**Eight-rotor survey drone**

**Who and why**
- Survey firms that fly their own aircraft and pay for their repairs. They need a drone for oblique mapping that travels in a van.

**Product**
- One aircraft, a five-lens camera (one view down, four oblique) and an interchangeable four-lens head (one down, three oblique).
- 120 sets a year.

**Flight**
- Payload 2 kg.
- 18 minutes' hover with the five-lens camera, landing with a fifth of the energy left.
- Full thrust at least twice the weight, at full payload.
- A controlled landing after any one rotor fails.
- Take-off mass up to 14 kg.

**Size and handling**
- Flying span up to 2.0 m.
- Packs into 700 × 700 × 950 mm with propellers on. Landing gear may pack apart.
- Arms are made ready without tools.
- Packed, any motor takes an inward push of 50 N.
- At least 150 mm from ground to lenses.
- No part of the aircraft in the pictures.
- Survives a nose-first landing at three times its weight.
- Outdoor use: sun, dust, a passing shower.

**Must fit**
- The fleet's battery: 150 × 150 × 54 mm, 2.6 kg, 44.4 V, 11 Ah, XT90 plugs.
- Camera modules: 40 × 40 × 22 mm bodies, 32 mm lenses, two M3 threads 24 mm apart in the back.

**Repair**
- A damaged arm or leg is changed in the field within 30 minutes, with hand tools.
- Payloads are exchanged within 10 minutes.

**Cost**
- €9,000 to build, without camera modules.

**Maker**
- A small aircraft builder with machining, sheet metal, printing, composites and electronics benches. Suppliers cover moulding, casting, extrusion, forging, springs, rubber, heat treatment and coating.

The designer's answer:

**1. Loads that size the aircraft**

- Mass estimate: arms 2.8, rotors 1.0, hub 3.3, landing gear 0.5, battery 2.6, camera and hanger 1.5, together 11.7 kg. The program's nominal 11.2 kg is lower, although it also counts the 0.9 kg head; the loads use this sum. A full 2 kg payload makes it about 12.3 kg, or 121 N.
- Flight: 33 N per rotor, 450 mm from its fold, gives 14.9 N m.
- Landing: 3 × 121 N over two skids is about 180 N each, on the front sleeve.
- Packed: 50 N at the motor, 450 mm from the fold.

**2. Eight rotors in one ring**

The alternative is four arms with two rotors each. At the 2.0 m limit, with 40 mm between discs, it could carry 805 mm propellers. Its motors would then sit 391 mm from the folds. Folded down, the lower propellers face inward, where 402 mm blades in line with the arms strike the hub. Each would have to be turned aside or taken off for every packing.

A flat ring keeps every propeller outside when folded. Propellers of 457 mm on a 1,300 mm circle leave about 40 mm between discs and span 1,758 mm. 20 inch propellers would also fit the span, but the packed height becomes 925 mm and leaves 25 mm for padding. I choose 18 inch.

Each rotor needs 0.85 N m at full thrust; the motor is rated at 0.85 and peaks at 1.1 N m. At 5,300 rpm that is 472 W at the shaft, from a 626 W motor. Two 6 × 15 × 5 mm bearings carry it. A reamed adapter centres the propeller on the 6 mm shaft.

**3. Arms that fold down and keep their wires**

Plug-in arms would pack smaller, but put eight three-pole connectors into the user's hands at every site. I hinge the arms at the hub, with unbroken motor leads through tube, socket and fork.

- The tube is carbon, 25 × 1 mm. At the socket's mouth thrust gives 33 N × 405 mm / 435 mm³ = 31 MPa.
- Thrust presses the socket's back against the fork, up to 42.5 mm above the pin: about 350 N. The latch carries none of it.
- The latch only stops the arm from dropping, about 1.6 N m by estimate. The thumb releases it with about 4 N.
- A friction hinge clamped with 650 N brakes with 1.3 N m, so a released arm sinks slowly.
- Folded, a toe on the socket lands on a ramp with a lever of 6.2 to 10.2 mm about the pin. The 50 N push becomes 50 × 450 / 10.2 = 2,210 N there if the outer edge bears, and 3,630 N if the inner edge does. The pin is therefore hardened, and two long acetal bushes share the load at 17 to 28 MPa.

Forks, sockets and mounts are milled from 7075. Dowels in socket and mount enter notches in the tube and set the motor upright.

**4. A hub of two sheets**

Two 2 mm plates stand 50 mm apart, with eight forks, four posts and four ribs between them. Carbon laminate would save about 0.4 kg. The mass limit leaves room for aluminium, so the cost aim decides for laser-cut 6061. Deck, shelf, lid and hanger plates carry little and are routed from phenolic laminate.

Speed controllers do not fit the thin motor mounts, so they lie in the hub. Their fins pass through the floor into the outside air. Slots in four bays vent and drain the hub.

The battery tray doubles as the lid of a 128 mm hatch. It squeezes a 5 mm gasket to 4 mm. The pack slides in from the front between rails, against a padded lip, and one strap holds it.

**5. Landing gear that stays out of the picture**

Two single legs lean out 36 degrees to skids 842 mm apart. The four-lens head sets this width. Its oblique lenses lean 35 degrees, and a 23.5 × 15.6 mm sensor behind 35 mm sees 13 degrees farther; the corner turned toward a skid reaches 50 degrees from plumb. Legs at 20 degrees, with skids 571 mm apart, would put a skid at about 38, inside that view. At 36 degrees the skid tube lies 354 mm outboard of the lens's pupil and 264 mm below it, if the pupil is 20 mm behind the window. That is 53 degrees, less 1 for the tube's radius. The oblique lenses of the camera see out to 45 degrees; for them the skid sleeves begin at 60.

The leg is a 22 × 1 mm carbon tube. The landing load acts 219 mm outboard and 138 mm forward of the bracket's mouth: 180 N × 259 mm / 331 mm³ = 141 MPa. The skid tube sees 180 × 124 / 166 = 134 MPa. Ribs above each bracket pass its moment to both hub plates.

**6. Payloads on pressed dampers**

Balls hung in tension drop the camera if they tear. Here the payload plate stands on eight balls, and the hanger plate beneath catches it. Eight balls of 300 g carry 2.4 kg. Both payloads use three M4 pillars on a 136 mm circle and the same keyed plug.

**7. Power and wiring**

- Two XT90 pairs in parallel share 147 A at peak, 74 A each. A third plug charges the pack.
- Each motor draws 18.4 A at peak through a 40 A controller.
- A lead loop in the hub pays out 42 mm as an arm folds.
- Regulators supply 5 V for the avionics and 12 V for the payload.
- GNSS receiver and compass stand above the hood, with their cables down its flanks.

**Making 120 a year**

- Laser-cut and bent sheet: hub plates, panels, tray, camera carriers and the small flat metal pieces. Bends have 1.5 or 2 mm inside radii.
- Milling: forks, sockets, latches, mounts, ribs, brackets, tees. Inside corners suit ordinary cutters.
- Turning: pins, bushes, adapters, carrier posts.
- Routing: the phenolic plates. Latch springs are coiled; power and trigger boards are etched and soldered.
- Nylon printing: hood and both head halves. The cost aim rules out tools for these.
- Moulding: the ASA camera shell, with 2 mm walls and 1 degree of draft. It is the one mould. Its four oblique windows are milled afterwards, which spares the tool four slides.
- Bought: motors, propellers, tubes, controllers, avionics, camera modules, dampers, plugs and fasteners.

**Assembly**

1. Fit studs, posts, forks, controllers, power board and avionics to the lower plate.
2. Bond in the panels; close with the upper plate and its ribs. Add the keepers.
3. Fit brackets and legs.
4. Build each arm, feed its plug through the fork and mate it through the hatch. Insert the pin and set the brake with its nut.
5. Build the camera on its lid, join it to the hanger and screw that to the studs.
6. Fit tray, hood and battery. Run the motors bare, then add the propellers.
7. Build the four-lens head into its back: data hub and board, then the carrier with its lenses, then the front shell.

**Service**

- Legs pull out after two screws each are eased. Without this the four side arms fold only 55 degrees.
- To exchange a payload, undo four hanger screws, three pillar screws and one plug.
- To change an arm, take off battery, hood and tray to reach its plug, then draw the pin. This long route is the price of unbroken leads.

**Check against the brief**

| Target | Verdict |
|---|---|
| Payload 2 kg | Dampers are rated for 2.4 kg if the load is centred; to be tested |
| Hover 18 min | 0.8 × 488 Wh / 1,280 W = 18.3 min with the camera; to be tested. The power is an estimate and the margin 2%; if it falls short, the hub plates must change to carbon. About 17 min at 2 kg |
| Thrust twice the weight | 264 / 121 = 2.2 by calculation; to be tested |
| One rotor lost | Four rotors at 33 N, the opposite one at 27 N and its neighbours sharing 27 N balance at 187 N, 1.5 times the weight; to be tested |
| Take-off mass 14 kg | About 12.3 kg, estimated; to be weighed |
| Span 2.0 m | Met, 1,758 mm |
| Packed size | Met, about 605 mm across (limit 700) and 834 mm high (limit 950), blades along the arms, legs out |
| Arms without tools | Met; the legs need a hex key |
| Push of 50 N | To be tested; the bushes' edges are near their limit. Their mean pressure reaches 28 MPa at 3,630 N; bronze bushes must be fitted if acetal fails |
| Ground to lenses 150 mm | Met, 188 mm at the camera |
| Fleet battery, camera modules | Met as drawn: 154 mm between the rails and 55 mm under the hood's ribs for a pack of 150 and 54 mm; carrier holes 24 mm apart for the modules |
| Clear pictures | Camera: about 15 degrees clear at rest. Head: about 2 degrees clear at rest, by calculation. Both to be tested with the dampers moving; if a skid shows, the legs must lean out farther |
| Landing at three times weight | Tube stresses as above; to be tested. The twist on each leg's clamp, 180 N × 138 mm × sin 36° = 14.6 N m, has yet to be checked against its grip |
| Sun, dust, shower | To be tested; motors are open and the hub is vented, so the power board needs a protective varnish, not yet specified |
| Arm or leg in 30 min, payload in 10 | To be tested |
| €9,000 | Not costed; a priced parts list is due before release. Aluminium plates, phenolic laminate and untooled nylon parts serve it |

The main feed has no fuse. Pulling the XT90 plugs is the only hard disconnect. A short in the hub could start a fire, so this need is missed: before release each of the two red leads needs a fuse next to its hub plug, and either fuse alone must carry the 147 A peak and break a short at the full pack's 12 × 4.2 = 50.4 V. The fuse type and the leads' route have still to be worked out together. The leads are short between grommet and plugs, and whatever lies there must let the pack slide in 11 mm above the hub. The model doesn't have the fuses.

design.py (build123d, millimetres) builds the pieces and their assembly, and ends with product, the parts list, where each made piece names the folder of its shop programs. Its other words: bodies: what moves as one, the first standing still; joins: how the copies of a body hold; joints: a tree, each at 0 in the pose drawn; after: joints that move first; holds_by: the pair that keeps a setting, or hand, or load; loose: taken away before the rest moves; lifted: off the floor for this move; stops: copies that meet at the end of a range; springs: their two ends; cables: drawn only; order: each copy with the way it comes from, and how far; show: about six seconds of the product at work; comes_out: pulls right out; beside: lies by the product; in_place: wound, tied or threaded where it sits; yearly: how many are made in a year; spec: the ratings, loads, sizes and flows of such a product; drives: what moves each axis; tools: tool points with their payload; balances: it walks, flies, swims or balances. Part 1 of 3:

FILE: design.py
"""Eight-rotor survey aircraft with folding arms, a five-lens camera, and a four-lens head that lies beside it."""

from functools import cache
from math import atan2, cos, degrees, hypot, radians, sin, sqrt, tan

from build123d import *


ON_FLOOR = (Align.CENTER, Align.CENTER, Align.MIN)
HANGING = (Align.CENTER, Align.CENTER, Align.MAX)
SIDES = (1, -1)
CLEAR = {3: 3.4, 4: 4.5}
PITCH = {3: 0.5, 4: 0.7}
FLATS = {3: 5.5, 4: 7, 5: 8}  # of nuts and hex standoffs
PILOT = 2.3  # for 2.9 tapping screws
DRILL_POINT = 118
LEAD_IN = 0.5

ARMS = 8
ARM_STEP = 360 / ARMS
ARM_ANGLES = [ARM_STEP * (k + 0.5) for k in range(ARMS)]
HUB_T, HUB_Z, HUB_GAP = 2, 391.5, 50
HUB_FLOOR = HUB_Z + HUB_T
HUB_CEILING = HUB_FLOOR + HUB_GAP
HUB_TOP = HUB_CEILING + HUB_T
HUB_FLAT, FINGER_R, FINGER_W = 172, 197, 38
PANEL_T, PANEL_INSET, PANEL_WING, PANEL_BEND, PANEL_R, PANEL_PLAY = 1, 3.5, 16.5, 45, 1.5, 0.3
TAB_W, TAB_H, TAB_LEAD, TAB_AT, TAB_SLOT = 11, 2, 1, 22, (12, 1.5)
RIB, RIB_WINDOW, RIB_AT, RIB_SCREWS, POST_THREAD = (37, 8), (35, 18), (146.5, 28), 27, 10
RIBS = [(s * RIB_AT[0], t * RIB_AT[1]) for s in SIDES for t in SIDES]
LEG_POSTS = [(x + s * RIB_SCREWS / 2, y) for x, y in RIBS for s in SIDES]
CORNER_POSTS = [(s * 97, t * 84) for s in SIDES for t in SIDES]
GROMMET_AT, GROMMET_HOLE, LEAD_PITCH = (0, -122), 28, 6.4  # an XT90 plug passes the hole
MEMBRANE = 0.8  # of that grommet
FLANK_HOLES = [(s * 112, -60) for s in SIDES]
PAYLOAD_HOLE = (-22, 124)
HATCH, GASKET = (128, 128, 24), (8, 5)  # the battery tray is its lid; the phase plugs are mated through it
VENT, VENT_R = (36, 4), (142, 150, 158)  # in the floor's four diagonal bays, where they also drain it
SWITCH_AT, SWITCH_HOLE, BARREL = (-24, 23), 7.2, (7, 14)  # M7 x 0.75
JACK_FLANGE, JACK_MOUTH, JACK_KEY, JACK_PLUG = (10, 2), (4.4, 7), 1, (7, 20)  # keyed push-pull socket and its plug
RATING_PLATE, RATING_AT = (40, 24, 0.5), (-56, -122)

# Arm fold
HINGE_R, HINGE_Z, DIHEDRAL = 206, 401, 3
FOLD, SIDE_FOLD = 90 + DIHEDRAL, 55  # with the legs in, the four side arms fold only as far as the skid sleeves
# The pin is a friction hinge: its keyed collar draws the knuckle against one ear with 650 N, which brakes the arm with 1.3 N m
PIN_D, PIN_PLAY, PIN_L, PIN_TIP, PIN_THREAD = 6, 0.03, 39, 0.3, (9, 0.8)  # M5
PIN_END_D, PIN_SHANK_L, PIN_CONE = 5, 28.5, 1  # the cone to the threaded end leads into the bushes and lies inside the ear, clear of the disc springs
COLLAR, COLLAR_HOLE, COLLAR_L = (9.94, 3.6, 1.7), (10, 3.7, 1.6), 6  # diameter, axis to flat, corner
DISC, DISCS, DISC_RISE, PIN_NUT_H = (10, 5.2, 0.5), 2, 0.06, 6.2  # DIN 2093 A10, nested; their free rise is 0.25
FORK_W, FORK_BACK, FORK_WALL, FORK_FLANGE, FORK_CORNER = 36, -33, -19, 6, 5.2
FORK_LOW, FORK_HIGH = HUB_FLOOR - HINGE_Z, HUB_CEILING - HINGE_Z
EAR_FACES, FORK_WINDOW, FORK_WINDOW_Z = (12.5, -12), (20, 24, 5.2), 23
LINER_WALL, LINER_L = 1.5, 10
FORK_OUTER, FORK_INNER, FORK_SCREW_Y, FORK_THREAD = -14, -28.5, 13.5, 8
AXIS_UP, SOCKET_BACK, SOCKET_FRONT, HEEL = 26, -6, 7, 6.8
TOE, TOE_SLOPE, TOE_LAND, HEEL_GAP, RAMP_W = 8.8, 30, 0.3, 0.3, 23  # the fold ends where the knuckle's toe lands on a ramp under the fork
FLANGE_W, SHOULDER_Z, KNUCKLE_W, KNUCKLE_R, SOCKET_FILLET = 34, -17, 22, 6, 2.6
SLEEVE_D, SLEEVE_END, TUBE_SEAT, GLUE_GAP, SOCKET_WAY = 32, 45, 2, 0.25, 18  # seat, glue gap and cable way
BUSH_D, BUSH_L, BUSH_FLANGE, BUSH_TIGHT, BUSH_PLAY = 8, 10.8, (11, 1), 0.08, 0.1
LATCH_AT, LATCH_T, LATCH_SLOT, LATCH_FLOOR, LATCH_OPEN, LATCH_TAIL = (0.5, 20.5), 7, 7.4, 16.5, 14, 43
LUG_W, LUG_TOP, LUG_R, DOWEL_D, DOWEL_GLUE, DOWEL_PLAY = 16, 25.5, 5, 3, 0.03, 0.07  # dowels are bonded, as a press fit would crack 7075 in time
KEEPER, HOOK_PLAY, HOOK_DEPTH, LATCH_HEEL_GAP = (10, 36, 3), 0.08, 2.6, 0.3
KEEPER_SLOT = 4.4  # the keeper is set against the hook, 0.7 either way
SPRING_X, SPRING_D, SPRING_WIRE, SPRING_COILS, SPRING_FREE = 15, 5, 0.6, 9, 16.6  # the tail moves at 2.5 N and unhooks at 4
SPRING_POCKET, SPRING_LOW, SPRING_HIGH, LATCH_BOSS = 5.3, 14.2, 26, 1

# Arm and motor mount
TUBE_D, TUBE_WALL, ARM_LENGTH = 25, 1, 450
MOUNT_MOUTH, MOUNT_SEAT, MOUNT_WALL, MOUNT_D = -78, -43, -38, 31
MOUNT_TOP, MOUNT_FLOOR, MOUNT_R, MOUNT_NECK, MOUNT_TIP, MOUNT_TIP_R = -2, 3, 25, 16.5, 41, 3
MOUNT_KEEL, MOUNT_RIM, MOUNT_CENTRE = (-11, -6), 2.5, 16
MOUNT_WAY, MOUNT_WAY_Z = 12, 5  # the motor's plug passes
KEY_L, KEY_AT, NOTCH = 6, 9, (3.1, 12)  # a dowel in each socket clocks the notched end of its arm or leg tube
PHASE_D, PHASE_GRIP, PHASE_BORE = 3, 6.5, 7  # leads of 1.5 mm2, and the bores of the grommets in socket and mount
PINCH_X, PINCH_Z, PINCH_LUG, PINCH_REBATE, MOUNT_BELLY = (-68, -52), -17.5, (10, 12, -22), -14, -16
CLAMP_PLAY = 0.05
SLIT, SLIT_END = 2, -45
ARM_TUBE = ARM_LENGTH + MOUNT_SEAT - TUBE_SEAT

# Motor and propeller
MOTOR_D, MOTOR_BOLTS, MOTOR_THREAD = 68, 25, 7  # four M4 on a 25 mm square
BELL_Z, SPIDER_TOP, SPOKES, SHAFT_D, SHAFT_STUB = (13, 34), 47, 6, 6, 2.5
STATOR_R, STATOR_Z, TEETH, MAGNETS, STEM_D = 30, (16, 28), 24, 28, 20
BEARING, BEARING_Z = (6, 15, 5), (4, 25)
ADAPTER_D, ADAPTER_H, SPIGOT = (22, 19), 18, (3.97, 3)
RECESS_PLAY, RECESS_LEAD, RECESS_DRILL = 0.02, 0.3, (5.8, 3.6)  # the adapter is reamed to centre on the motor's shaft
PROP_D, PROP_PITCH, PROP_HUB, PROP_BORE, PROP_BOLTS = 457, 155, (24, 22, 4), 4, 12  # 18 x 6.1 inch; 4 mm bore, two M3 at 12
PROP_EDGE, PROP_CAMBER, WASHER = 0.4, 0.05, (21, 2)
BLADE = [(12, 22, 4), (22, 24, 4), (36, 33, 3.9), (52, 43, 3.8), (70, 47, 3.6), (95, 45, 3.2), (125, 39, 2.8),
         (155, 33, 2.4), (185, 26, 2), (208, 20, 1.7), (221, 15, 1.5), (PROP_D / 2, 8, 1.2)]  # radius, chord, thickness
BLADE_STEEPEST, BLADE_TWIST_END = 21, 52
PROP_POSE = (96, 91, 71, 92, 96, 81, 86, 73)
ROTOR_RPM, ROTOR_TORQUE, ROTOR_THRUST = 5300, (0.85, 1.1), 33

# Landing gear
LEG_X, LEG_LEAN, LEG_D, LEG_TUBE = 149, 36, 22, 414  # the lean keeps the skids out of the four-lens head's views, which reach 50 degrees from plumb
SKID_D, SKID_TUBE, FOAM_D, FOAM_L, FOAM_FROM, FOAM_TIGHT = 16, 372, 34, 110, 83, 1.2
LEG_DROP = (HUB_Z - FOAM_D / 2) / cos(radians(LEG_LEAN))
TEE_W, TEE_R, TEE_SEAT, TEE_TOP, TEE_NECK = 28, 11, 12, 40, 27
TEE_LUG, TEE_SCREW, TEE_FILLET = (20, -5), 16, 5.2
BRACKET_W, BRACKET_END, BRACKET_OUT, BRACKET_ROUND = 28, -90, 23, -42
BRACKET_FLANGE, BRACKET_WINDOW = (-23, 18, 70, 5), (-21, 18)
BRACKET_PINCH, BRACKET_SLIT = [(17, -55), (17, -79)], 3
BRACKET_SEAT = TEE_SEAT + LEG_TUBE - LEG_DROP

# Battery, hood and antennas
BATTERY, BATTERY_CORNER, BATTERY_PAD = (150, 150, 54), 6, (140, 98, 6)
TRAY_T, TRAY_R, TRAY_FRONT, CLINCH = 1.2, 1.5, -82, (4.2, 6)  # it stands on self-clinching standoffs
RAIL_X, RAIL_Y, RAIL_H, LIP_W, LIP_PAD = 77, (-72, 68), 20, 136, (130, 2, 12)  # rails and a padded rear lip locate the pack
EAR, EAR_BAR, STRAP_SLOT = (18, 40), 7, (3, 22)  # the rails' ears, for the strap
TRAY_POSTS = [*[(s * 67, t * 66) for s in SIDES for t in SIDES], (0, -76)]
STRAP_Z, STRAP_W, STRAP_T = 24, 20, 1.2
TRAY_Z = HUB_CEILING + CLINCH[1]
TRAY_TOP = TRAY_Z + TRAY_T
BATTERY_Z = TRAY_TOP + BATTERY_PAD[2]
HOOD = [(-100, 85, 76, 76, 24), (-60, 98, 84, 81, 22), (-20, 104, 88, 83, 18), (20, 104, 88, 83, 18), (55, 98, 86, 82, 18),
        (82, 90, 80, 77, 20), (100, 78, 66, 62, 24), (112, 56, 44, 36, 20)]  # y, half foot, half roof, height, corner
HOOD_WALL, HOOD_BROW, HOOD_FOOT, HOOD_PAD, HOOD_SEAT = 1.8, (-95, -46), (17, 3), (10, 84.5), 2.5
HOOD_RIB_X, HOOD_RIB_Y, HOOD_RIB_GAP = 45, (-50, -25, 70), 1  # two ribs with a lead-in keep the pack down
BRIDGE, BRIDGE_Y = (172, 80, 1.5), 18
BRIDGE_BOLTS, SHELF_POSTS = [(s * 36, -12) for s in SIDES], [(s * 53, 41) for s in SIDES]
BRIDGE_Z = HUB_TOP + HOOD_PAD[1]
SHELF, SHELF_Y, SHELF_RISE, THIN_T = (120, 52), 60, 10, 2
SHELF_Z = BRIDGE_Z + BRIDGE[2] + SHELF_RISE
RECEIVER_PUCK, COMPASS_PUCK, PUCK_H = (31, 70, 52), (-35, 68, 44), 13
WHIP_AT, WHIP_LEAN, WHIP_L, WHIP_HOLE, SMA = (-146, -80), 17, 160, 6.5, (6.35, 8)  # SMA bulkhead, 1/4-36
RC_WHIPS, RC_LEAN, RC_L = [(s * 32, 150) for s in SIDES], 35, 75  # the control receiver's two antennas
XT90, XT60 = (24, 22, 11, 11), (16, 15.6, 8, 7.2)  # length of a half, width, height, pitch of the contacts
PLUG_NOSE, PLUG_TIGHT, PLUG_RISE, XT60_SOCKET_L, LEAD_D = 7.5, 0.04, 8.5, 10, 5

# Inside the hub
BOARD_FLAT, BOARD_T, BOARD_HOLE, BOARD_RISE, DECK_RISE = 66, 2, 3.2, 6, 12
BOARD_POSTS = [(s * 40, t * 40) for s in SIDES for t in SIDES]
BOARD_Z = HUB_FLOOR + BOARD_RISE
DECK_Z = BOARD_Z + BOARD_T + DECK_RISE
INLET_X, INLET_Y = (-21, -7, 7, 21), -26
OUTLET_R, OUTLET_HOLE, INLET_HOLE = 58, 2.7, 4.4
DECK, DECK_TONGUE, DECK_WINDOW, DECK_WINDOW_Y = 92, (68, -57), (58, 25, 5), -30.5
TIE_Y, TIE_W, TIE_T, TIE_HOLE = -50, 3.6, 1, 4.5
AUTOPILOT, AUTOPILOT_Y, GEL = (64, 44, 15), 8, (10, 4)
ESC, ESC_R, ESC_SCREWS = (56, 26, 15), 140, (-24, 24)
FINS, FIN_COUNT, FIN_T, FIN_WINDOW = (38, 20, 10), 6, 1.5, (39, 21)
MT30, PHASE_R = (8.7, 3, 13, 5), 117  # radius of the triangle and of its corners, length of a half and of the nose; where the halves meet
PHASE_Z = HUB_FLOOR + ESC[2] + MT30[0] / 2
LOOP_R, LOOP_Z = 70, 434  # the motor leads' loop
REGULATOR, RADIO, RC_RECEIVER, SENSOR = (42, 24, 12), (48, 26, 12), (36, 22, 10), (26, 12, 36)
REGULATOR_AT, RADIO_AT, RC_AT, SENSOR_Y = [(100, 0), (0, 106)], (-102, 0), (0, 150), -84

# Five-lens camera and its hanger. The payload plate stands on the balls, and either payload hangs from it on three pillars
PLATE_T = 3
STUD, BALL_H, BALL_D, BALL_NECK, BALL_LIP = (35, 8), 20, 18, 10, (14, 2.5)
BALLS = [*[(x, s * 100) for s in SIDES for x in (-62, 0, 62)], (100, 0), (-100, 0)]
PILLAR_L, PILLAR_R, PILLAR_TURN = 30, 68, 45
HANGER_Z = HUB_Z - STUD[0] - PLATE_T
PAYLOAD_Z = HANGER_Z + PLATE_T + BALL_H
LID_Z = PAYLOAD_Z - PILLAR_L - PLATE_T
HANGER_WINDOW, PAYLOAD_WINDOW = (152, 152, 20), 118
CAMERA_W, CAMERA_H, CAMERA_CORNER, SHELL_WALL = 176, 155, 20, 2
CAMERA_Z = LID_Z - CAMERA_H
BAY_IN, BAY_HALF, FOOT_CUT = 50, (26, 48), 140
LENS_TILT, LENS_R = 32, 70  # the side lenses see out to 45 degrees from plumb, and the skids begin at 60
SHELL_DRAFT, SHELL_FILLET = 1, SHELL_WALL / 2  # inside corners; outside corners are rounded by one wall more
SHELL_SCREWS, SHELL_BOSS = [(s * 80, t * 80) for s in SIDES for t in SIDES], (6.6, 9)
GLASS_D, GLASS_T, GLASS_PLAY, APERTURE, LENS_BACK = 32, 1, 0.6, 28, 4
DISPLAY, DISPLAY_Z = (56, 46), 92
CORE, LENS_D, LENS_L, NADIR_L, CORE_SCREWS = (40, 40, 22), 32, 30, 22, 24
CARRIER_T, CARRIER_R, FLAP_W, CARRIER_WAY = 2, 2, 34, 10
CAMERA_DISH = dict(flaps=4, tilt=LENS_TILT, flat=22.7, rise=23.5, post=68)
CARRIER_POST_D = 6
TRIGGER, TRIGGER_RISE = (76, 56, 1.6), 10
TRIGGER_HOLES = [(s * 33, t * 23) for s in SIDES for t in SIDES]
CORE_SOCKETS, TRIGGER_INLET, DISPLAY_SOCKET = [(24, 0), (0, 18), (-24, 0), (0, -18)], (-19, -21), (17, 21)
CAMERA_JACK = (PAYLOAD_HOLE[0], 125)  # in the rear wall
DATA_HUB, DATA_HUB_X, DATA_SCREWS, DATA_PLAY = (50, 26, 14), 38, (-16, 0, 16), 0.4  # reads the cores' memory out
USB_AT, USB_MOUTH, USB_SLOT = (17, -10.5), (8.4, 2.6, 6.5), (14, 8)  # USB-C socket, and the room for its plug's grip

# Four-lens head
HEAD_AT, HEAD_TURN = (-143, -350), -8
HEAD_TILT, HEAD_HEX, HEAD_NOSE, HEAD_LOBE, HEAD_TIP = 35, (48, 56), (54, -14), (37, 50), (33, 112, -55)
HEAD_SEAM, HEAD_DEPTH, HEAD_LENS_R, HEAD_GLASS = -62, -115, 81, (58, 52)
HEAD_SCREWS, HEAD_SCREW_SEAT = [(s * 35, 92) for s in SIDES], -59
HEAD_DISH = dict(flaps=3, tilt=HEAD_TILT, flat=31, rise=28.5, post=85)
HEAD_POST, HEAD_BOSS, PILLAR_BOSS, JACK_AT = 15, 8, (14, 4), (52, 92)
BEZEL, BEZEL_SCREW_R, BEZEL_TURN = (80, 54, 1.5), 34, -35
FLANK_LEAN, HEAD_PAD, HEAD_PAD_AT, HEAD_VENT = 0.08, (40, 26, 3), (56, 88), (20, 7)
HEAD_POD, HEAD_POD_AT, POD_SLOT = (23, 58, 32), (105, 0, 68), (7, 20, 3)
LOBES = (0, 120, 240)


def turned(x, y, angle):
    c, s = cos(radians(angle)), sin(radians(angle))
    return x * c - y * s, x * s + y * c


def mirrored(quarter):
    """A whole outline from its corners in the first quadrant."""
    half = [*quarter, *[(-x, y, r) for x, y, r in reversed(quarter)]]
    return [*half, *[(x, -y, r) for x, y, r in reversed(half)]]


def outline(corners, plane=Plane.XY):
    """A sketch through corners (x, y, radius)."""
    with BuildSketch() as flat:
        with BuildLine():
            Polyline(*[c[:2] for c in corners], close=True)
        make_face()
        for x, y, r in corners:
            if r:
                fillet(flat.vertices().sort_by_distance((x, y, 0))[0], r)
    face = flat.face()
    return plane * (face if face.normal_at().Z > 0 else -face)


def lathed(points):
    """A solid of revolution about z through points (radius, z)."""
    with BuildPart() as body:
        with BuildSketch(Plane.XZ):
            with BuildLine():
                Polyline(*points, close=True)
            make_face()
        revolve(axis=Axis.Z)
    return body.part


def point_height(d):
    return d / 2 / tan(radians(DRILL_POINT / 2))


def drilled(d, depth):
    """The room of a blind hole that goes down from z = 0 and ends in the drill's point."""
    return lathed([(0, 0), (d / 2, 0), (d / 2, -depth), (0, -depth - point_height(d))])


def tap_drill_depth(d, depth):
    return depth + 3 * PITCH[d]


def tapped(d, depth):
    """The room of a blind thread that goes down from z = 0."""
    core, end = d - PITCH[d], tap_drill_depth(d, depth)
    return lathed([(0, 0), (d / 2, 0), (d / 2, -depth), (core / 2, -depth), (core / 2, -end), (0, -end - point_height(core))])


def bored(d, depth, lead=LEAD_IN):
    """The room of a flat-bottomed bore with its lead-in, down from z = 0."""
    return lathed([(0, 0), (d / 2 + lead, 0), (d / 2, -lead), (d / 2, -depth), (0, -depth)])


def faceted(facets, inset=0):
    """The convex solid behind facets (point, outward normal), each moved in by inset."""
    with BuildPart() as body:
        Box(600, 600, 600)
        for point, normal in facets:
            way = Vector(normal).normalized()
            split(bisect_by=Plane(Vector(point) - way * inset, z_dir=way), keep=Keep.BOTTOM)
    return body.part


# Places
def sector(k):
    return Rot(0, 0, ARM_ANGLES[k])


def hinge(k):
    return sector(k) * Pos(HINGE_R, 0, HINGE_Z)


def boom(k):
    return hinge(k) * Rot(0, -DIHEDRAL, 0) * Pos(0, 0, AXIS_UP)


def motor(k):
    return boom(k) * Pos(ARM_LENGTH, 0, MOUNT_TOP)


def rotor(k, z=0):
    return motor(k) * Rot(0, 0, PROP_POSE[k]) * Pos(0, 0, z)


def leg(side):
    return Rot(0, 0, 90 - 90 * side) * Pos(LEG_X, 0, HUB_Z) * Rot(0, -LEG_LEAN, 0)


def skid(side):
    return leg(side) * Pos(0, 0, -LEG_DROP)


FLIP, ALONG_X, ALONG_Y = Rot(180, 0, 0), Rot(0, 90, 0), Rot(-90, 0, 0)
FINGER = turned(FINGER_R, -FINGER_W / 2, ARM_STEP / 2)
KNEE = FINGER[1] - (FINGER[0] - HUB_FLAT) / tan(radians(PANEL_BEND))
PANEL_FACE = HUB_FLAT - PANEL_INSET
PANEL_HALF = KNEE + PANEL_INSET * tan(radians(PANEL_BEND / 2))
PANEL_H = HUB_GAP - PANEL_PLAY
FORK_HOLES = [(x, s * FORK_SCREW_Y) for x in (FORK_OUTER, FORK_INNER) for s in SIDES]
MOTOR_HOLES = [(s * MOTOR_BOLTS / 2, t * MOTOR_BOLTS / 2) for s in SIDES for t in SIDES]
PROP_HOLES = [(s * PROP_BOLTS / 2, 0) for s in SIDES]
PROP_Z = SPIDER_TOP + ADAPTER_H
SOCKET_KEY, MOUNT_KEY = Pos(TUBE_SEAT + KEY_AT, SLEEVE_D / 2, 0) * ALONG_Y, Pos(MOUNT_SEAT - KEY_AT, MOUNT_D / 2, 0) * ALONG_Y
BRACKET_KEY, TEE_KEY = Pos(0, BRACKET_W / 2, BRACKET_SEAT - KEY_AT) * ALONG_Y, Pos(0, TEE_NECK / 2, TEE_SEAT + KEY_AT) * ALONG_Y


# Hub
def hub_outline():
    bay = [(FINGER[0], -FINGER[1], 2), (HUB_FLAT, -KNEE, 12), (HUB_FLAT, KNEE, 12), (*FINGER, 2)]
    return outline([(*turned(x, y, k * ARM_STEP), r) for k in range(ARMS) for x, y, r in bay])


def hub_holes():
    """The holes that both plates have: (x, y, diameter)."""
    return [*[(*turned(HINGE_R + x, y, a), CLEAR[3]) for a in ARM_ANGLES for x, y in FORK_HOLES],
            *[(x, y, CLEAR[4]) for x, y in LEG_POSTS + CORNER_POSTS]]


def hub_plate(holes):
    with BuildPart() as plate:
        extrude(hub_outline(), HUB_T)
        with BuildSketch():
            for x, y, d in holes:
                with Locations((x, y)):
                    Circle(d / 2)
            with PolarLocations(PANEL_FACE - PANEL_T / 2, ARMS), Locations(*[(0, s * TAB_AT) for s in SIDES]):
                Rectangle(*TAB_SLOT, rotation=90)
        extrude(amount=HUB_T, mode=Mode.SUBTRACT)
    return plate.part


def make_lower_plate():
    controllers = [(*turned(ESC_R + x, 0, a), CLEAR[3]) for a in ARM_ANGLES for x in ESC_SCREWS]
    with BuildPart() as plate:
        add(hub_plate([*hub_holes(), *controllers, *[(x, y, CLEAR[3]) for x, y in BOARD_POSTS],
                       (*PAYLOAD_HOLE, SWITCH_HOLE), *[(x, y, WHIP_HOLE) for x, y in (WHIP_AT, *RC_WHIPS)]]))
        with BuildSketch():
            with PolarLocations(ESC_R, ARMS, ARM_ANGLES[0]):
                RectangleRounded(*FIN_WINDOW, 1.5)
            for r in VENT_R:
                with PolarLocations(r, 4, ARM_STEP):
                    SlotOverall(*VENT, rotation=90)
        extrude(amount=HUB_T, mode=Mode.SUBTRACT)
    return plate.part


def make_upper_plate():
    with BuildPart() as plate:
        add(hub_plate([*hub_holes(), *[(x, y, CLINCH[0]) for x, y in TRAY_POSTS], (*GROMMET_AT, GROMMET_HOLE), *[(x, y, SWITCH_HOLE) for x, y in FLANK_HOLES]]))
        with BuildSketch():
            RectangleRounded(*HATCH)
        extrude(amount=HUB_T, mode=Mode.SUBTRACT)
    return plate.part


def make_hatch_gasket():
    """At its free height; plate and tray squeeze it by a fifth."""
    (length, width, corner), (strip, high) = HATCH, GASKET
    with BuildPart() as gasket:
        with BuildSketch():
            RectangleRounded(length + 2 * strip, width + 2 * strip, corner + strip)
            RectangleRounded(*HATCH, mode=Mode.SUBTRACT)
        extrude(amount=high)
    return gasket.part


def panel_tabs():
    """Corners of the strip whose ends are a pair of tabs."""
    end = PANEL_H / 2 + TAB_H
    return mirrored([(TAB_W / 2, end - TAB_LEAD, 0), (TAB_W / 2 - TAB_LEAD, end, 0)])


def make_side_panel():
    """The outer face lies on z = 0, the wings rise outward, and y is up."""
    wing, back = turned(PANEL_WING, 0, PANEL_BEND), turned(0, -PANEL_T, PANEL_BEND)
    knee = PANEL_HALF + PANEL_T * tan(radians(PANEL_BEND / 2))
    half = [(PANEL_HALF, 0, PANEL_R), (PANEL_HALF + wing[0], wing[1], 0),
            (PANEL_HALF + wing[0] + back[0], wing[1] + back[1], 0), (knee, -PANEL_T, PANEL_R + PANEL_T)]
    with BuildPart() as panel:
        extrude(outline([*half, *[(-x, z, r) for x, z, r in reversed(half)]], Plane.XZ), PANEL_H / 2, both=True)
        for s in SIDES:
            extrude(Pos(s * TAB_AT, 0) * outline(panel_tabs()), -PANEL_T)
    return panel.part


def make_front_panel():
    with BuildPart() as panel:
        add(make_side_panel())
        with Locations((SWITCH_AT[0], SWITCH_AT[1] - PANEL_H / 2, 0)):
            Hole(SWITCH_HOLE / 2)
    return panel.part


def make_leg_rib():
    """Stands between the plates on two screws of a leg's bracket, and hands the leg's moment to both plates."""
    with BuildPart() as rib:
        with BuildSketch(Plane.XZ), Locations((0, HUB_GAP / 2)):
            Rectangle(RIB[0], HUB_GAP)
            SlotOverall(*RIB_WINDOW, rotation=90, mode=Mode.SUBTRACT)
        extrude(amount=RIB[1] / 2, both=True)
        with Locations(*[face * Pos(s * RIB_SCREWS / 2, 0) for face in (Pos(0, 0, HUB_GAP), FLIP) for s in SIDES]):
            add(tapped(4, POST_THREAD), mode=Mode.SUBTRACT)
    return rib.part


def make_rating_plate():
    with BuildPart() as plate:
        with BuildSketch():
            RectangleRounded(*RATING_PLATE[:2], 2)
        extrude(amount=RATING_PLATE[2])
    return plate.part


# Arm fold
def stop_face(z):
    """Where the fork's leaning face lies, on which the socket's back bears."""
    return SOCKET_BACK / cos(radians(DIHEDRAL)) - z * tan(radians(DIHEDRAL))


RELIEF_TOP = (HEEL + stop_face(0)) / tan(radians(DIHEDRAL))


def toe_face(drop):
    """How far along the arm the toe's sloping face lies, at this drop below the pin."""
    return SOCKET_FRONT - TOE_LAND - (TOE - drop) / tan(radians(TOE_SLOPE))


RAMP = [(-drop, -toe_face(drop)) for drop in (HEEL, TOE + 1)]  # the toe's face on a folded arm, run out through the fork's underside


def collar_section(d, flat, corner):
    with BuildSketch() as section:
        Circle(d / 2)
        with Locations((-flat, 0)):
            Rectangle(d, d, align=(Align.MAX, Align.CENTER), mode=Mode.SUBTRACT)
        fillet(section.vertices().group_by(Axis.X)[0], corner)
    return section.face()


def make_root_fork():
    """The origin is the middle of the hinge pin."""
    ear = -FORK_LOW
    side = [(FORK_BACK, FORK_LOW, 0), (0, FORK_LOW, 0), (0, ear, 0), (-HEEL, ear, 0), (-HEEL, RELIEF_TOP, 0),
            (stop_face(FORK_HIGH), FORK_HIGH, 0), (FORK_BACK, FORK_HIGH, 0), (FORK_BACK, FORK_HIGH - FORK_FLANGE, 0),
            (FORK_WALL, FORK_HIGH - FORK_FLANGE, FORK_CORNER), (FORK_WALL, FORK_LOW + FORK_FLANGE, FORK_CORNER),
            (FORK_BACK, FORK_LOW + FORK_FLANGE, 0)]
    with BuildPart() as fork:
        extrude(outline(side, Plane.XZ), FORK_W / 2, both=True)
        Cylinder(ear, FORK_W, rotation=(90, 0, 0))
        with Locations((-HEEL, sum(EAR_FACES) / 2, 0)):
            Box(2 * ear, EAR_FACES[0] - EAR_FACES[1], 2 * RELIEF_TOP, align=(Align.MIN, Align.CENTER, Align.CENTER), mode=Mode.SUBTRACT)
        extrude(outline([(x, z, 0) for x, z in (*RAMP, (-HEEL, RAMP[1][1]))], Plane.XZ), RAMP_W / 2, both=True, mode=Mode.SUBTRACT)
        Cylinder(PIN_D / 2, FORK_W, rotation=(90, 0, 0), mode=Mode.SUBTRACT)
        extrude(Plane.XZ * collar_section(*COLLAR_HOLE), FORK_W, dir=(0, 1, 0), mode=Mode.SUBTRACT)
        chamfer([e for side in fork.faces().filter_by(Axis.Y) if abs(side.center().Y) > FORK_W / 2 - 1 for mouth in side.inner_wires() for e in mouth.edges()], 0.3)
        with BuildSketch(Plane.YZ), Locations((0, FORK_WINDOW_Z)):
            RectangleRounded(*FORK_WINDOW)
        extrude(amount=FORK_BACK, mode=Mode.SUBTRACT)
        for face in (Pos(0, 0, FORK_HIGH), Pos(0, 0, FORK_LOW) * FLIP):
            with Locations(*[face * Pos(FORK_OUTER, s * FORK_SCREW_Y) for s in SIDES]):
                add(tapped(3, FORK_THREAD), mode=Mode.SUBTRACT)
        with Locations(*[(FORK_INNER, s * FORK_SCREW_Y) for s in SIDES]):
            Hole(1.5)
    return fork.part


def make_fork_grommet():
    wide, high, corner = FORK_WINDOW
    with BuildPart() as liner:
        with BuildSketch(Plane.YZ):
            RectangleRounded(*FORK_WINDOW)
            RectangleRounded(wide - 2 * LINER_WALL, high - 2 * LINER_WALL, corner - LINER_WALL, mode=Mode.SUBTRACT)
        extrude(amount=LINER_L)
    return liner.part


def make_socket_grommet():
    """Grips the motor's leads, so that a fold pulls on them and not on their plug; its mouth is flared for the bend."""
    r, grip, length = SOCKET_WAY / 2, PHASE_GRIP / 2, TUBE_SEAT - SOCKET_BACK
    return lathed([(grip + 3, 0), (r + 0.1, 0), (r + 0.1, length), (r + 1, length), (r, length + 2), (grip, length + 2), (grip, 5), (grip + 0.8, 2)])


def socket_side():
    """The flange, seen along the hinge pin."""
    heel, low = HEEL - HEEL_GAP, -AXIS_UP - TOE
    toe = [(toe_face(heel), -AXIS_UP - heel, 0), (toe_face(TOE), low, 0), (SOCKET_FRONT, low, 0)]
    return outline([(SOCKET_BACK, -AXIS_UP - heel, KNUCKLE_R), *toe, (SOCKET_FRONT, LUG_TOP, LUG_R), (SOCKET_BACK, LUG_TOP, LUG_R)], Plane.XZ)


def socket_front():
    """The flange, seen along the tube."""
    with BuildSketch() as front:
        Circle(FLANGE_W / 2)
        Rectangle(FLANGE_W, -SHOULDER_Z, align=(Align.CENTER, Align.MAX))
        Rectangle(KNUCKLE_W, AXIS_UP + TOE, align=(Align.CENTER, Align.MAX))
        Rectangle(LUG_W, LUG_TOP, align=(Align.CENTER, Align.MIN))
        roots = [(s * x, y, 0) for s in SIDES for x, y in ((KNUCKLE_W / 2, SHOULDER_Z), (LUG_W / 2, FLANGE_W / 2))]
        fillet([front.vertices().sort_by_distance(p)[0] for p in roots], SOCKET_FILLET)
    return Plane.YZ * front.face()


def make_arm_socket():
    """x runs along the tube; the origin lies on its axis, above the hinge pin."""
    with BuildPart() as socket:
        extrude(socket_side(), FLANGE_W, both=True)
        extrude(socket_front(), FLANGE_W, both=True, mode=Mode.INTERSECT)
        with BuildSketch(Plane.YZ.offset(SOCKET_FRONT)):
            Circle(SLEEVE_D / 2)
        extrude(amount=SLEEVE_END - SOCKET_FRONT)
        chamfer(socket.edges().filter_by(GeomType.CIRCLE).group_by(Axis.X)[-1], 1)
        with Locations(Pos(SLEEVE_END, 0, 0) * ALONG_X):
            add(bored(TUBE_D + GLUE_GAP, SLEEVE_END - TUBE_SEAT), mode=Mode.SUBTRACT)
        Cylinder(SOCKET_WAY / 2, FLANGE_W, rotation=(0, 90, 0), mode=Mode.SUBTRACT)
        with Locations((0, 0, LATCH_FLOOR)):
            Box(FLANGE_W, LATCH_SLOT, LUG_TOP, align=ON_FLOOR, mode=Mode.SUBTRACT)
        for (x, z), d in (((0, -AXIS_UP), BUSH_D), (LATCH_AT, DOWEL_D + DOWEL_GLUE)):
            with Locations((x, 0, z)):
                Cylinder(d / 2, FLANGE_W, rotation=(90, 0, 0), mode=Mode.SUBTRACT)
        with Locations((LATCH_AT[0] + SPRING_X, 0, SPRING_LOW)):
            Cylinder(SPRING_POCKET / 2, LUG_TOP, align=ON_FLOOR, mode=Mode.SUBTRACT)
        with Locations(SOCKET_KEY):
            Hole((DOWEL_D + DOWEL_GLUE) / 2, KEY_L)
    return socket.part


def latch_side():
    """The hook lever about its dowel: a ramp at the nose, a boss for the spring, a tail for the thumb, and a heel that stops it while the arm is folded."""
    pivot = turned(LATCH_AT[0], AXIS_UP + LATCH_AT[1], DIHEDRAL)
    face = FINGER_R - KEEPER[0] - HOOK_PLAY - HINGE_R - pivot[0]
    rest = HUB_TOP + KEEPER[2] - HINGE_Z - pivot[1]
    nose = [(-5.5, rest, 1.2), (face + 2.6, rest, 0), (face + 2.6, rest + 1.4, 1.2), (face, rest + 1.4, 1.2), (face, rest - HOOK_DEPTH, 0),
            (face - 1.5, rest - HOOK_DEPTH, 0), (face - 7.5, rest + 1.6, 1), (face - 3, rest + 6, 4)]
    stop = (LATCH_TAIL * sin(radians(LATCH_OPEN)) + SLEEVE_D / 2 - LATCH_AT[1]) / cos(radians(LATCH_OPEN))
    tail = [(2, 5, 10), (SPRING_X, 8.6, 10), (SPRING_X + 12, 7, 20), (LATCH_TAIL, stop + 2.6, 1), (LATCH_TAIL, stop, 0), (SPRING_X + 11, 3.6, 10),
            (SPRING_X + 4, LATCH_BOSS, 0), (SPRING_X - 8, LATCH_BOSS, 2), (3, -3.6, 2), (-5.5, LATCH_FLOOR - LATCH_AT[1] + LATCH_HEEL_GAP, 0.5)]
    return outline([*[(*turned(x, z, -DIHEDRAL), r) for x, z, r in nose], *tail])


LATCH_POCKET = SPRING_HIGH - LATCH_AT[1] - LATCH_BOSS


def make_latch():
    with BuildPart() as latch:
        extrude(latch_side(), LATCH_T / 2, both=True)
        Hole((DOWEL_D + DOWEL_PLAY) / 2)
        with Locations(Pos(SPRING_X, LATCH_BOSS, 0) * Rot(90, 0, 0)):
            add(drilled(SPRING_POCKET, LATCH_POCKET), mode=Mode.SUBTRACT)
    return latch.part


def make_keeper():
    with BuildPart() as keeper:
        with BuildSketch():
            RectangleRounded(*KEEPER[:2], 3)
            with Locations(*[(0, s * FORK_SCREW_Y) for s in SIDES]):
                SlotOverall(KEEPER_SLOT, CLEAR[3], mode=Mode.SUBTRACT)
        extrude(amount=KEEPER[2])
    return keeper.part


def make_latch_spring():
    return tube(SPRING_D, SPRING_WIRE, SPRING_HIGH - SPRING_LOW)


def make_hinge_pin():
    """The collar's friction face lies on z = 0."""
    shank, end = (PIN_D - PIN_PLAY) / 2, PIN_END_D / 2
    with BuildPart() as pin:
        extrude(collar_section(*COLLAR), COLLAR_L, dir=(0, 0, -1))
        add(lathed([(0, 0), (shank, 0), (shank, PIN_SHANK_L), (end, PIN_SHANK_L + PIN_CONE), (end, PIN_L), (0, PIN_L)]))
        chamfer(pin.edges().group_by(Axis.Z)[-1], PIN_TIP)
    return pin.part


def make_disc_spring():
    outside, inside, thick = DISC
    return lathed([(inside / 2, DISC_RISE), (outside / 2, 0), (outside / 2, thick), (inside / 2, thick + DISC_RISE)])


def make_hinge_bush():
    r, bore, (flange, thick) = (BUSH_D + BUSH_TIGHT) / 2, (PIN_D + BUSH_PLAY) / 2, BUSH_FLANGE
    return lathed([(bore, -thick), (flange / 2, -thick), (flange / 2, 0), (r, 0), (r, BUSH_L - 0.4), (r - 0.4, BUSH_L), (bore, BUSH_L)])


# Motor mount and rotor
def mount_section():
    """The clamp, seen along the tube."""
    r, (_, width, low) = MOUNT_D / 2, PINCH_LUG
    reach = hypot(width / 2, low)
    touch = turned(r, 0, degrees(atan2(low, width / 2) + atan2(sqrt(reach ** 2 - r ** 2), r)))
    with BuildSketch() as section:
        with BuildLine():
            ThreePointArc(touch, (0, r), (-touch[0], touch[1]))
            Polyline((-touch[0], touch[1]), (-width / 2, low), (width / 2, low), touch)
        make_face()
    return Plane.YZ * section.face()


def mount_plan():
    """The boat-shaped plate under the motor."""
    with BuildSketch() as plan:
        with BuildLine():
            neck, tip = (MOUNT_WALL, MOUNT_NECK), (MOUNT_TIP, MOUNT_TIP_R)
            ThreePointArc(neck, (0, MOUNT_R), tip)
            ThreePointArc(tip, (MOUNT_TIP + MOUNT_TIP_R / 2, 0), (tip[0], -tip[1]))
            ThreePointArc((tip[0], -tip[1]), (0, -MOUNT_R), (neck[0], -neck[1]))
            Line((neck[0], -neck[1]), neck)
        make_face()
    face = plan.face()
    return face if face.normal_at().Z > 0 else -face


def keel(x):
    return MOUNT_KEEL[0] + (MOUNT_KEEL[1] - MOUNT_KEEL[0]) * (x - MOUNT_WALL) / (MOUNT_TIP - MOUNT_WALL)


def make_motor_mount():
    """x runs along the tube; the origin is where the motor's axis crosses it."""
    far = MOUNT_TIP + MOUNT_TIP_R
    with BuildPart() as mount:
        extrude(Pos(0, 0, MOUNT_TOP) * mount_plan(), MOUNT_D, dir=(0, 0, -1))
        extrude(outline([(MOUNT_WALL, keel(MOUNT_WALL), 0), (far, keel(far), 0), (far, 0, 0), (MOUNT_WALL, 0, 0)], Plane.XZ), MOUNT_D, both=True, mode=Mode.INTERSECT)
        with BuildSketch(Plane.XY.offset(MOUNT_TOP - MOUNT_FLOOR)):
            Circle(MOUNT_R - MOUNT_RIM)
        extrude(amount=-MOUNT_D, mode=Mode.SUBTRACT)
        Hole(MOUNT_CENTRE / 2)
        with Locations(*MOTOR_HOLES):
            Hole(CLEAR[4] / 2)
        extrude(Pos(MOUNT_MOUTH, 0, 0) * mount_section(), MOUNT_WALL - MOUNT_MOUTH, dir=(1, 0, 0))
        with BuildSketch(Plane.XY.offset(MOUNT_BELLY)):
            with Locations((MOUNT_WALL, 0)):
                Rectangle(MOUNT_WALL - MOUNT_MOUTH, MOUNT_D, align=(Align.MAX, Align.CENTER))
            with Locations(*[(x, 0) for x in PINCH_X]):
                Rectangle(PINCH_LUG[0], MOUNT_D, mode=Mode.SUBTRACT)
        extrude(amount=-MOUNT_D, mode=Mode.SUBTRACT)
        with Locations(*[(MOUNT_WALL, s * (PINCH_LUG[1] + MOUNT_D) / 2, PINCH_REBATE) for s in SIDES]):
            Box(MOUNT_WALL - MOUNT_MOUTH, MOUNT_D, MOUNT_D, align=(Align.MAX, Align.CENTER, Align.MAX), mode=Mode.SUBTRACT)
        with Locations(Pos(MOUNT_MOUTH, 0, 0) * Rot(0, -90, 0)):
            add(bored(TUBE_D + CLAMP_PLAY, MOUNT_SEAT - MOUNT_MOUTH), mode=Mode.SUBTRACT)
        with Locations((MOUNT_WALL, 0, MOUNT_WAY_Z)):
            Cylinder(MOUNT_WAY / 2, 2 * (MOUNT_WALL - MOUNT_SEAT), rotation=(0, 90, 0), mode=Mode.SUBTRACT)
        with BuildSketch():
            SlotCenterPoint((MOUNT_MOUTH, 0), (SLIT_END, 0), SLIT)
        extrude(amount=-MOUNT_D, mode=Mode.SUBTRACT)
        for d, length in ((3, -MOUNT_R), (CLEAR[3], MOUNT_R)):
            with BuildSketch(Plane.XZ), Locations(*[(x, PINCH_Z) for x in PINCH_X]):
                Circle(d / 2)
            extrude(amount=length, mode=Mode.SUBTRACT)
        with Locations(MOUNT_KEY):
            Hole((DOWEL_D + DOWEL_GLUE) / 2, KEY_L)
    return mount.part


def make_cable_bush():
    r, bore, length = MOUNT_WAY / 2, PHASE_BORE / 2, MOUNT_WALL - MOUNT_SEAT
    return lathed([(bore, -length), (r + 0.2, -length), (r + 0.2, 0), (r + 0.8, 0), (r + 0.8, 1.2), (bore, 1.2)])


def motor_plug_section(inset):
    return outline([(*turned(MT30[0] - 2 * inset, 0, a), MT30[1] - inset) for a in (90, 210, 330)], Plane.YZ)


def motor_plug_half(shrouded):
    """Half of a three-pole MT30 pair: it mates at x = 0, and its cable leaves at -x."""
    length, nose = MT30[2:]
    with BuildPart() as half:
        extrude(motor_plug_section(0), -length)
        extrude(motor_plug_section(0.8 if shrouded else 0.8 - PLUG_TIGHT / 2), -nose if shrouded else nose, mode=Mode.SUBTRACT if shrouded else Mode.ADD)
    return half.part


def make_motor_base():
    bore = BEARING[1] / 2
    with BuildPart() as base:
        add(lathed([(bore, 0), (24, 0), (30, 8), (30, BELL_Z[0] - 1), (28, BELL_Z[0] - 1), (27, MOTOR_THREAD + 1), (STEM_D / 2, MOTOR_THREAD + 1),
                    (STEM_D / 2, BEARING_Z[1] + BEARING[2]), (bore, BEARING_Z[1] + BEARING[2]), (bore, BEARING_Z[1]), (bore - 1.2, BEARING_Z[1]),
                    (bore - 1.2, BEARING_Z[0] + BEARING[2]), (bore, BEARING_Z[0] + BEARING[2])]))
        with Locations(*MOTOR_HOLES):
            Hole(2)
        with PolarLocations(17.5, 4):
            Hole(5)
    return base.part


def make_motor_stator():
    low, high = STATOR_Z
    with BuildPart() as stator:
        with BuildSketch(Plane.XY.offset(low)):
            Circle(18)
            Circle(STEM_D / 2, mode=Mode.SUBTRACT)
            with PolarLocations(STATOR_R - 1.2, TEETH):
                Rectangle(2, 6)
        extrude(amount=high - low)
        with PolarLocations(23, TEETH), Locations((0, 0, (low + high) / 2)):
            Box(11, 4.2, high - low + 6)
    return stator.part


def make_motor_bearing():
    return tube(BEARING[1], (BEARING[1] - BEARING[0]) / 2, BEARING[2])


def make_motor_bell():
    with BuildPart() as bell:
        with Locations((0, 0, BELL_Z[0])):
            add(tube(MOTOR_D, 1.7, BELL_Z[1] - BELL_Z[0]))
        with PolarLocations(STATOR_R + 1.5, MAGNETS), Locations((0, 0, sum(STATOR_Z) / 2)):
            Box(2, 5.4, STATOR_Z[1] - STATOR_Z[0] + 1)
    return bell.part


def make_motor_spider():
    """The bell's spoked cap with the shaft and its collar."""
    rim, hub, top = MOTOR_D / 2 - 1.7, ADAPTER_D[0] / 2, BELL_Z[1]
    with BuildPart() as spider:
        add(lathed([(0, 1), (4.5, 1), (4.5, BEARING_Z[0]), (SHAFT_D / 2, BEARING_Z[0]), (SHAFT_D / 2, BEARING_Z[1] + BEARING[2]), (4.2, BEARING_Z[1] + BEARING[2]),
                    (4.2, top + 4), (hub, top + 4), (hub, SPIDER_TOP), (SHAFT_D / 2, SPIDER_TOP), (SHAFT_D / 2, SPIDER_TOP + SHAFT_STUB), (0, SPIDER_TOP + SHAFT_STUB)]))
        add(lathed([(rim - 1.5, top - 2.5), (rim, top - 2.5), (rim, top), (rim - 1.5, top)]))
        spoke = outline([(hub - 1, SPIDER_TOP - 1, 0), (rim - 0.5, top - 0.2, 0), (rim - 1.2, top - 2.2, 0), (hub - 1, SPIDER_TOP - 6, 0)], Plane.XZ)
        for k in range(SPOKES):
            extrude(spoke.rotate(Axis.Z, 360 / SPOKES * (k + 0.5)), 3, both=True)
        with Locations(*[(x, y, SPIDER_TOP) for x, y in PROP_HOLES]):
            Hole(1.5, SPIDER_TOP - top - 4)
    return spider.part


ADAPTER_PROFILE = [(ADAPTER_D[0] / 2, 0), (ADAPTER_D[0] / 2, 3), (ADAPTER_D[1] / 2, 9), (ADAPTER_D[1] / 2, ADAPTER_H), (SPIGOT[0] / 2, ADAPTER_H),
                   (SPIGOT[0] / 2, ADAPTER_H + SPIGOT[1] - 0.4), (SPIGOT[0] / 2 - 0.4, ADAPTER_H + SPIGOT[1])]
ADAPTER_RECESS = (SHAFT_D + RECESS_PLAY, SHAFT_STUB + 0.5)


def make_propeller_adapter():
    with BuildPart() as adapter:
        add(lathed([(0, 0), *ADAPTER_PROFILE, (0, ADAPTER_H + SPIGOT[1])]))
        with Locations(FLIP):
            add(drilled(*RECESS_DRILL), mode=Mode.SUBTRACT)
            add(bored(*ADAPTER_RECESS, RECESS_LEAD), mode=Mode.SUBTRACT)
        with Locations(*PROP_HOLES):
            Hole(CLEAR[3] / 2)
    return adapter.part


def make_propeller_washer():
    with BuildPart() as washer:
        Cylinder(WASHER[0] / 2, WASHER[1], align=ON_FLOOR)
        Hole(PROP_BORE / 2)
        with Locations(*PROP_HOLES):
            Hole(CLEAR[3] / 2)
    return washer.part


def blade_section(radius, chord, thick):
    """Points of the upper and the lower skin, from the leading to the trailing edge, for a blade that turns anticlockwise."""
    grown = min((radius - BLADE[0][0]) / (BLADE_TWIST_END - BLADE[0][0]), 1)
    grown = grown * grown * (3 - 2 * grown)
    angle = radians(grown * min(degrees(atan2(PROP_PITCH, 6.283 * radius)), BLADE_STEEPEST))
    land = thick + (PROP_EDGE - thick) * grown
    upper, lower = [], []
    for f in (0, 0.1, 0.3, 0.55, 0.8, 1):
        swell = 6.75 * f * (1 - f) ** 2 * 0.7 + 4 * f * (1 - f) * 0.35
        middle = PROP_HUB[2] / 2 - chord * f * sin(angle) + grown * chord * PROP_CAMBER * 4 * f * (1 - f)
        y, half = chord * cos(angle) * (0.5 - f) - grown * (chord - BLADE[-1][1]) * 0.12, (land + (thick - land) * swell) / 2
        upper.append((radius, y, middle + half))
        lower.append((radius, y, middle - half))
    return upper, lower


@cache
def blade():
    sections = []
    for row in BLADE:
        upper, lower = blade_section(*row)
        with BuildLine() as skin:
            Spline(*upper)
            Line(upper[-1], lower[-1])
            Spline(*lower[::-1])
            Line(lower[0], upper[0])
        sections.append(Face(skin.wire()))
    with BuildPart() as body:
        loft(sections)
    return body.part


def make_ccw_propeller():
    with BuildPart() as propeller:
        Box(*PROP_HUB, align=ON_FLOOR)
        with PolarLocations(0, 2):
            add(blade())
        Hole(PROP_BORE / 2)
        with Locations(*PROP_HOLES):
            Hole(CLEAR[3] / 2)
    return propeller.part


def make_cw_propeller():
    with BuildPart() as propeller:
        add(mirror(make_ccw_propeller(), Plane.XZ, mode=Mode.PRIVATE))
    return propeller.part


# Landing gear
def bracket_side():
    inner, outer, _, thick = BRACKET_FLANGE
    level = lambda x, z, r=0: (*turned(x, z, -LEG_LEAN), r)
    return outline([(-BRACKET_W / 2, BRACKET_END, 0), (BRACKET_OUT, BRACKET_END, 6), (BRACKET_OUT, BRACKET_ROUND, 10), level(outer, -thick, 7.5),
                    level(outer, 0), level(inner, 0), level(inner, -thick), (-BRACKET_W / 2, BRACKET_ROUND + 12, 20)], Plane.XZ)


BRACKET_FACE = Rot(0, LEG_LEAN, 0)
BRACKET_HOLES = [(x - LEG_X, y) for x, y in LEG_POSTS if x > 0]

def make_leg_bracket():
    """z runs up the leg; the origin is where its axis meets the hub."""
    inner, outer, width, thick = BRACKET_FLANGE
    with BuildPart() as bracket:
        extrude(bracket_side(), BRACKET_W / 2, both=True)
        with Locations(BRACKET_FACE * Pos((inner + outer) / 2, 0, 0)):
            Box(outer - inner, width, thick, align=HANGING)
        with BuildSketch(Plane.XY.offset(BRACKET_END)):
            Rectangle(BRACKET_W, 2 * BRACKET_W, align=(Align.MAX, Align.CENTER))
            Circle(BRACKET_W / 2, mode=Mode.SUBTRACT)
        extrude(amount=BRACKET_ROUND - BRACKET_END, mode=Mode.SUBTRACT)
        with Locations(Pos(0, 0, BRACKET_END) * FLIP):
            add(bored(LEG_D + CLAMP_PLAY, BRACKET_SEAT - BRACKET_END), mode=Mode.SUBTRACT)
        with Locations((0, 0, BRACKET_WINDOW[0])):
            Cylinder(BRACKET_WINDOW[1] / 2, BRACKET_W, rotation=(90, 0, 0), mode=Mode.SUBTRACT)
        with BuildSketch(Plane.YZ):
            SlotCenterPoint((0, BRACKET_END), (0, BRACKET_ROUND), BRACKET_SLIT)
        extrude(amount=BRACKET_OUT, mode=Mode.SUBTRACT)
        for d, length in ((4, -BRACKET_W), (CLEAR[4], BRACKET_W)):
            with BuildSketch(Plane.XZ), Locations(*BRACKET_PINCH):
                Circle(d / 2)
            extrude(amount=length, mode=Mode.SUBTRACT)
        with Locations(*[BRACKET_FACE * Pos(x, y) for x, y in BRACKET_HOLES]):
            Hole(CLEAR[4] / 2)
        with Locations(BRACKET_KEY):
            Hole((DOWEL_D + DOWEL_GLUE) / 2, KEY_L)
    return bracket.part


def tee_side():
    reach, low = TEE_LUG
    with BuildSketch() as side:
        Circle(TEE_R)
        with BuildLine():
            Polyline((-TEE_R, 0), (-TEE_W / 2, TEE_SEAT - 3), (-TEE_W / 2, TEE_TOP), (TEE_W / 2, TEE_TOP), (TEE_W / 2, TEE_SEAT + 6),
                     (reach, TEE_SEAT + 6), (reach, low), (0, low), close=True)
        make_face()
        fillet(side.vertices().sort_by_distance((TEE_R, low, 0))[0], TEE_FILLET)
    return Plane.XZ * side.face()


def make_skid_tee():
    """z runs up the leg and y along the skid."""
    with BuildPart() as tee:
        extrude(tee_side(), TEE_W / 2, both=True)
        split(bisect_by=Plane.XY.offset(TEE_SEAT), keep=Keep.BOTTOM)
        with Locations((0, 0, TEE_SEAT)):
            Cylinder(TEE_NECK / 2, TEE_TOP - TEE_SEAT, align=ON_FLOOR)
        with Locations((0, 0, TEE_TOP)):
            add(bored(LEG_D + GLUE_GAP, TEE_TOP - TEE_SEAT), mode=Mode.SUBTRACT)
        with Locations(*[Rot(s * 90, 0, 0) * Pos(0, 0, TEE_W / 2) for s in SIDES]):
            add(bored(SKID_D + CLAMP_PLAY, TEE_W), mode=Mode.SUBTRACT)
        Box(TEE_W, TEE_W, BRACKET_SLIT, align=(Align.MIN, Align.CENTER, Align.CENTER), mode=Mode.SUBTRACT)
        with Locations((TEE_SCREW, 0, 0)):
            Cylinder(1.5, TEE_TOP, align=ON_FLOOR, mode=Mode.SUBTRACT)
            Cylinder(CLEAR[3] / 2, TEE_TOP, align=HANGING, mode=Mode.SUBTRACT)
        with Locations(TEE_KEY):
            Hole((DOWEL_D + DOWEL_GLUE) / 2, KEY_L)
    return tee.part


def make_skid_sleeve():
    with BuildPart() as sleeve:
        Cylinder(FOAM_D / 2, FOAM_L, align=ON_FLOOR)
        fillet(sleeve.edges().filter_by(GeomType.CIRCLE), 5)
        Hole((SKID_D - FOAM_TIGHT) / 2)
    return sleeve.part


# Battery, hood and antennas
def rail_side():
    """Corners (y, height) of a rail, from where its bend ends."""
    (front, rear), (wide, high), foot = RAIL_Y, EAR, TRAY_T + TRAY_R
    return [(front, foot, 0), (rear, foot, 0), (rear, RAIL_H, 4), (front + wide + high - RAIL_H, RAIL_H, 6), (front + wide, high, 6), (front, high, 4)]


def tray_bend(inside):
    """The section of a bend that rises from the tray's floor to a flange with this inner face."""
    with BuildSketch() as bend, Locations((inside - TRAY_R, TRAY_T + TRAY_R)):
        Circle(TRAY_R + TRAY_T)
        Circle(TRAY_R, mode=Mode.SUBTRACT)
        Rectangle(RAIL_H, RAIL_H, align=(Align.MIN, Align.MAX), mode=Mode.INTERSECT)
    return bend.face()


LIP_Y, STRAP_SLOT_Y = BATTERY[1] / 2 + LIP_PAD[1], RAIL_Y[0] + EAR_BAR + STRAP_SLOT[0] / 2
TRAY_FLOOR = [(s * (RAIL_X - TRAY_R), y, r) for s, y, r in ((1, TRAY_FRONT, 5), (1, LIP_Y - TRAY_R, 2), (-1, LIP_Y - TRAY_R, 2), (-1, TRAY_FRONT, 5))]
TRAY_LIP = [(s * LIP_W / 2, z, r) for s, z, r in ((1, TRAY_T + TRAY_R, 0), (1, RAIL_H, 4), (-1, RAIL_H, 4), (-1, TRAY_T + TRAY_R, 0))]


def make_battery_tray():
    """The lid of the hatch, with a rail on each side and a lip at the rear."""
    with BuildPart() as rail:
        extrude(Plane.XZ.offset(-RAIL_Y[0]) * tray_bend(RAIL_X), RAIL_Y[1] - RAIL_Y[0], dir=(0, 1, 0))
        extrude(outline(rail_side(), Plane.YZ.offset(RAIL_X)), TRAY_T)
        with BuildSketch(Plane.YZ.offset(RAIL_X)), Locations((STRAP_SLOT_Y, STRAP_Z)):
            RectangleRounded(*STRAP_SLOT, 0.8)
        extrude(amount=TRAY_T, mode=Mode.SUBTRACT)
        mirror(about=Plane.YZ)
    with BuildPart() as tray:
        extrude(outline(TRAY_FLOOR), TRAY_T)
        add(rail.part)
        extrude(Plane.YZ * tray_bend(LIP_Y), LIP_W / 2, both=True)
        extrude(outline(TRAY_LIP, Plane.XZ.offset(-LIP_Y)), -TRAY_T)
        with Locations(*TRAY_POSTS):
            Hole(CLEAR[3] / 2)
    return tray.part


def make_battery_pad():
    with BuildPart() as pad:
        with BuildSketch():
            RectangleRounded(*BATTERY_PAD[:2], 6)
        extrude(amount=BATTERY_PAD[2])
    return pad.part


def make_lip_pad():
    with BuildPart() as pad:
        Box(*LIP_PAD, align=(Align.CENTER, Align.MAX, Align.MAX))
    return pad.part


def make_battery():
    with BuildPart() as pack:
        Box(*BATTERY, align=ON_FLOOR)
        fillet(pack.edges(), BATTERY_CORNER)
    return pack.part


def band(length, height, corner, thick, width):
    """A loop about the x axis, round what stands on z = 0."""
    loop = lambda grow: [(s * (length / 2 + grow), z, r + grow) for s, z, r in ((1, -grow, 0), (1, height + grow, corner), (-1, height + grow, corner), (-1, -grow, 0))]
    with BuildPart() as strap:
        extrude(outline(loop(thick), Plane.YZ), width / 2, both=True)
        extrude(outline(loop(0), Plane.YZ), width / 2, both=True, mode=Mode.SUBTRACT)
    return strap.part


def make_battery_strap():
    """It has an eye on each ear, opens in the middle, and draws the pack back against the lip."""
    face, bar, inner, outer = -BATTERY[1] / 2, RAIL_Y[0], RAIL_X - STRAP_T, RAIL_X + TRAY_T + STRAP_T
    corner = BATTERY[0] / 2 - BATTERY_CORNER * (2 - sqrt(2))
    half = [(corner, face, 0), (inner, face + inner - corner, 0), (inner, bar + EAR_BAR + STRAP_T, 0), (outer, bar + EAR_BAR + STRAP_T, 0),
            (outer, bar - STRAP_T / 2, 0), (corner + STRAP_T / 2, face - STRAP_T, 0)]
    with BuildPart() as strap:
        extrude(outline([*half, *[(-x, y, r) for x, y, r in reversed(half)]]), STRAP_W / 2, both=True)
        with Locations(*[(s * (RAIL_X + TRAY_T / 2), bar + EAR_BAR / 2) for s in SIDES]):
            Box(TRAY_T, EAR_BAR, STRAP_W, mode=Mode.SUBTRACT)
    return strap.part


def hood_body(wall):
    sections = []
    for k, (y, foot, roof, height, corner) in enumerate(HOOD):
        y += wall * ((k == 0) * -1 - (k == len(HOOD) - 1))
        thick = wall * (1 if k < len(HOOD) - 3 else 1.2)
        half = [(foot - thick, -1 - wall, 0), (roof - thick, height - thick, corner - thick)]
        sections.append(outline([*half, *[(-x, z, r) for x, z, r in reversed(half)]], Plane.XZ.offset(-y)))
    with BuildPart() as body:
        loft(sections)
    return body.part
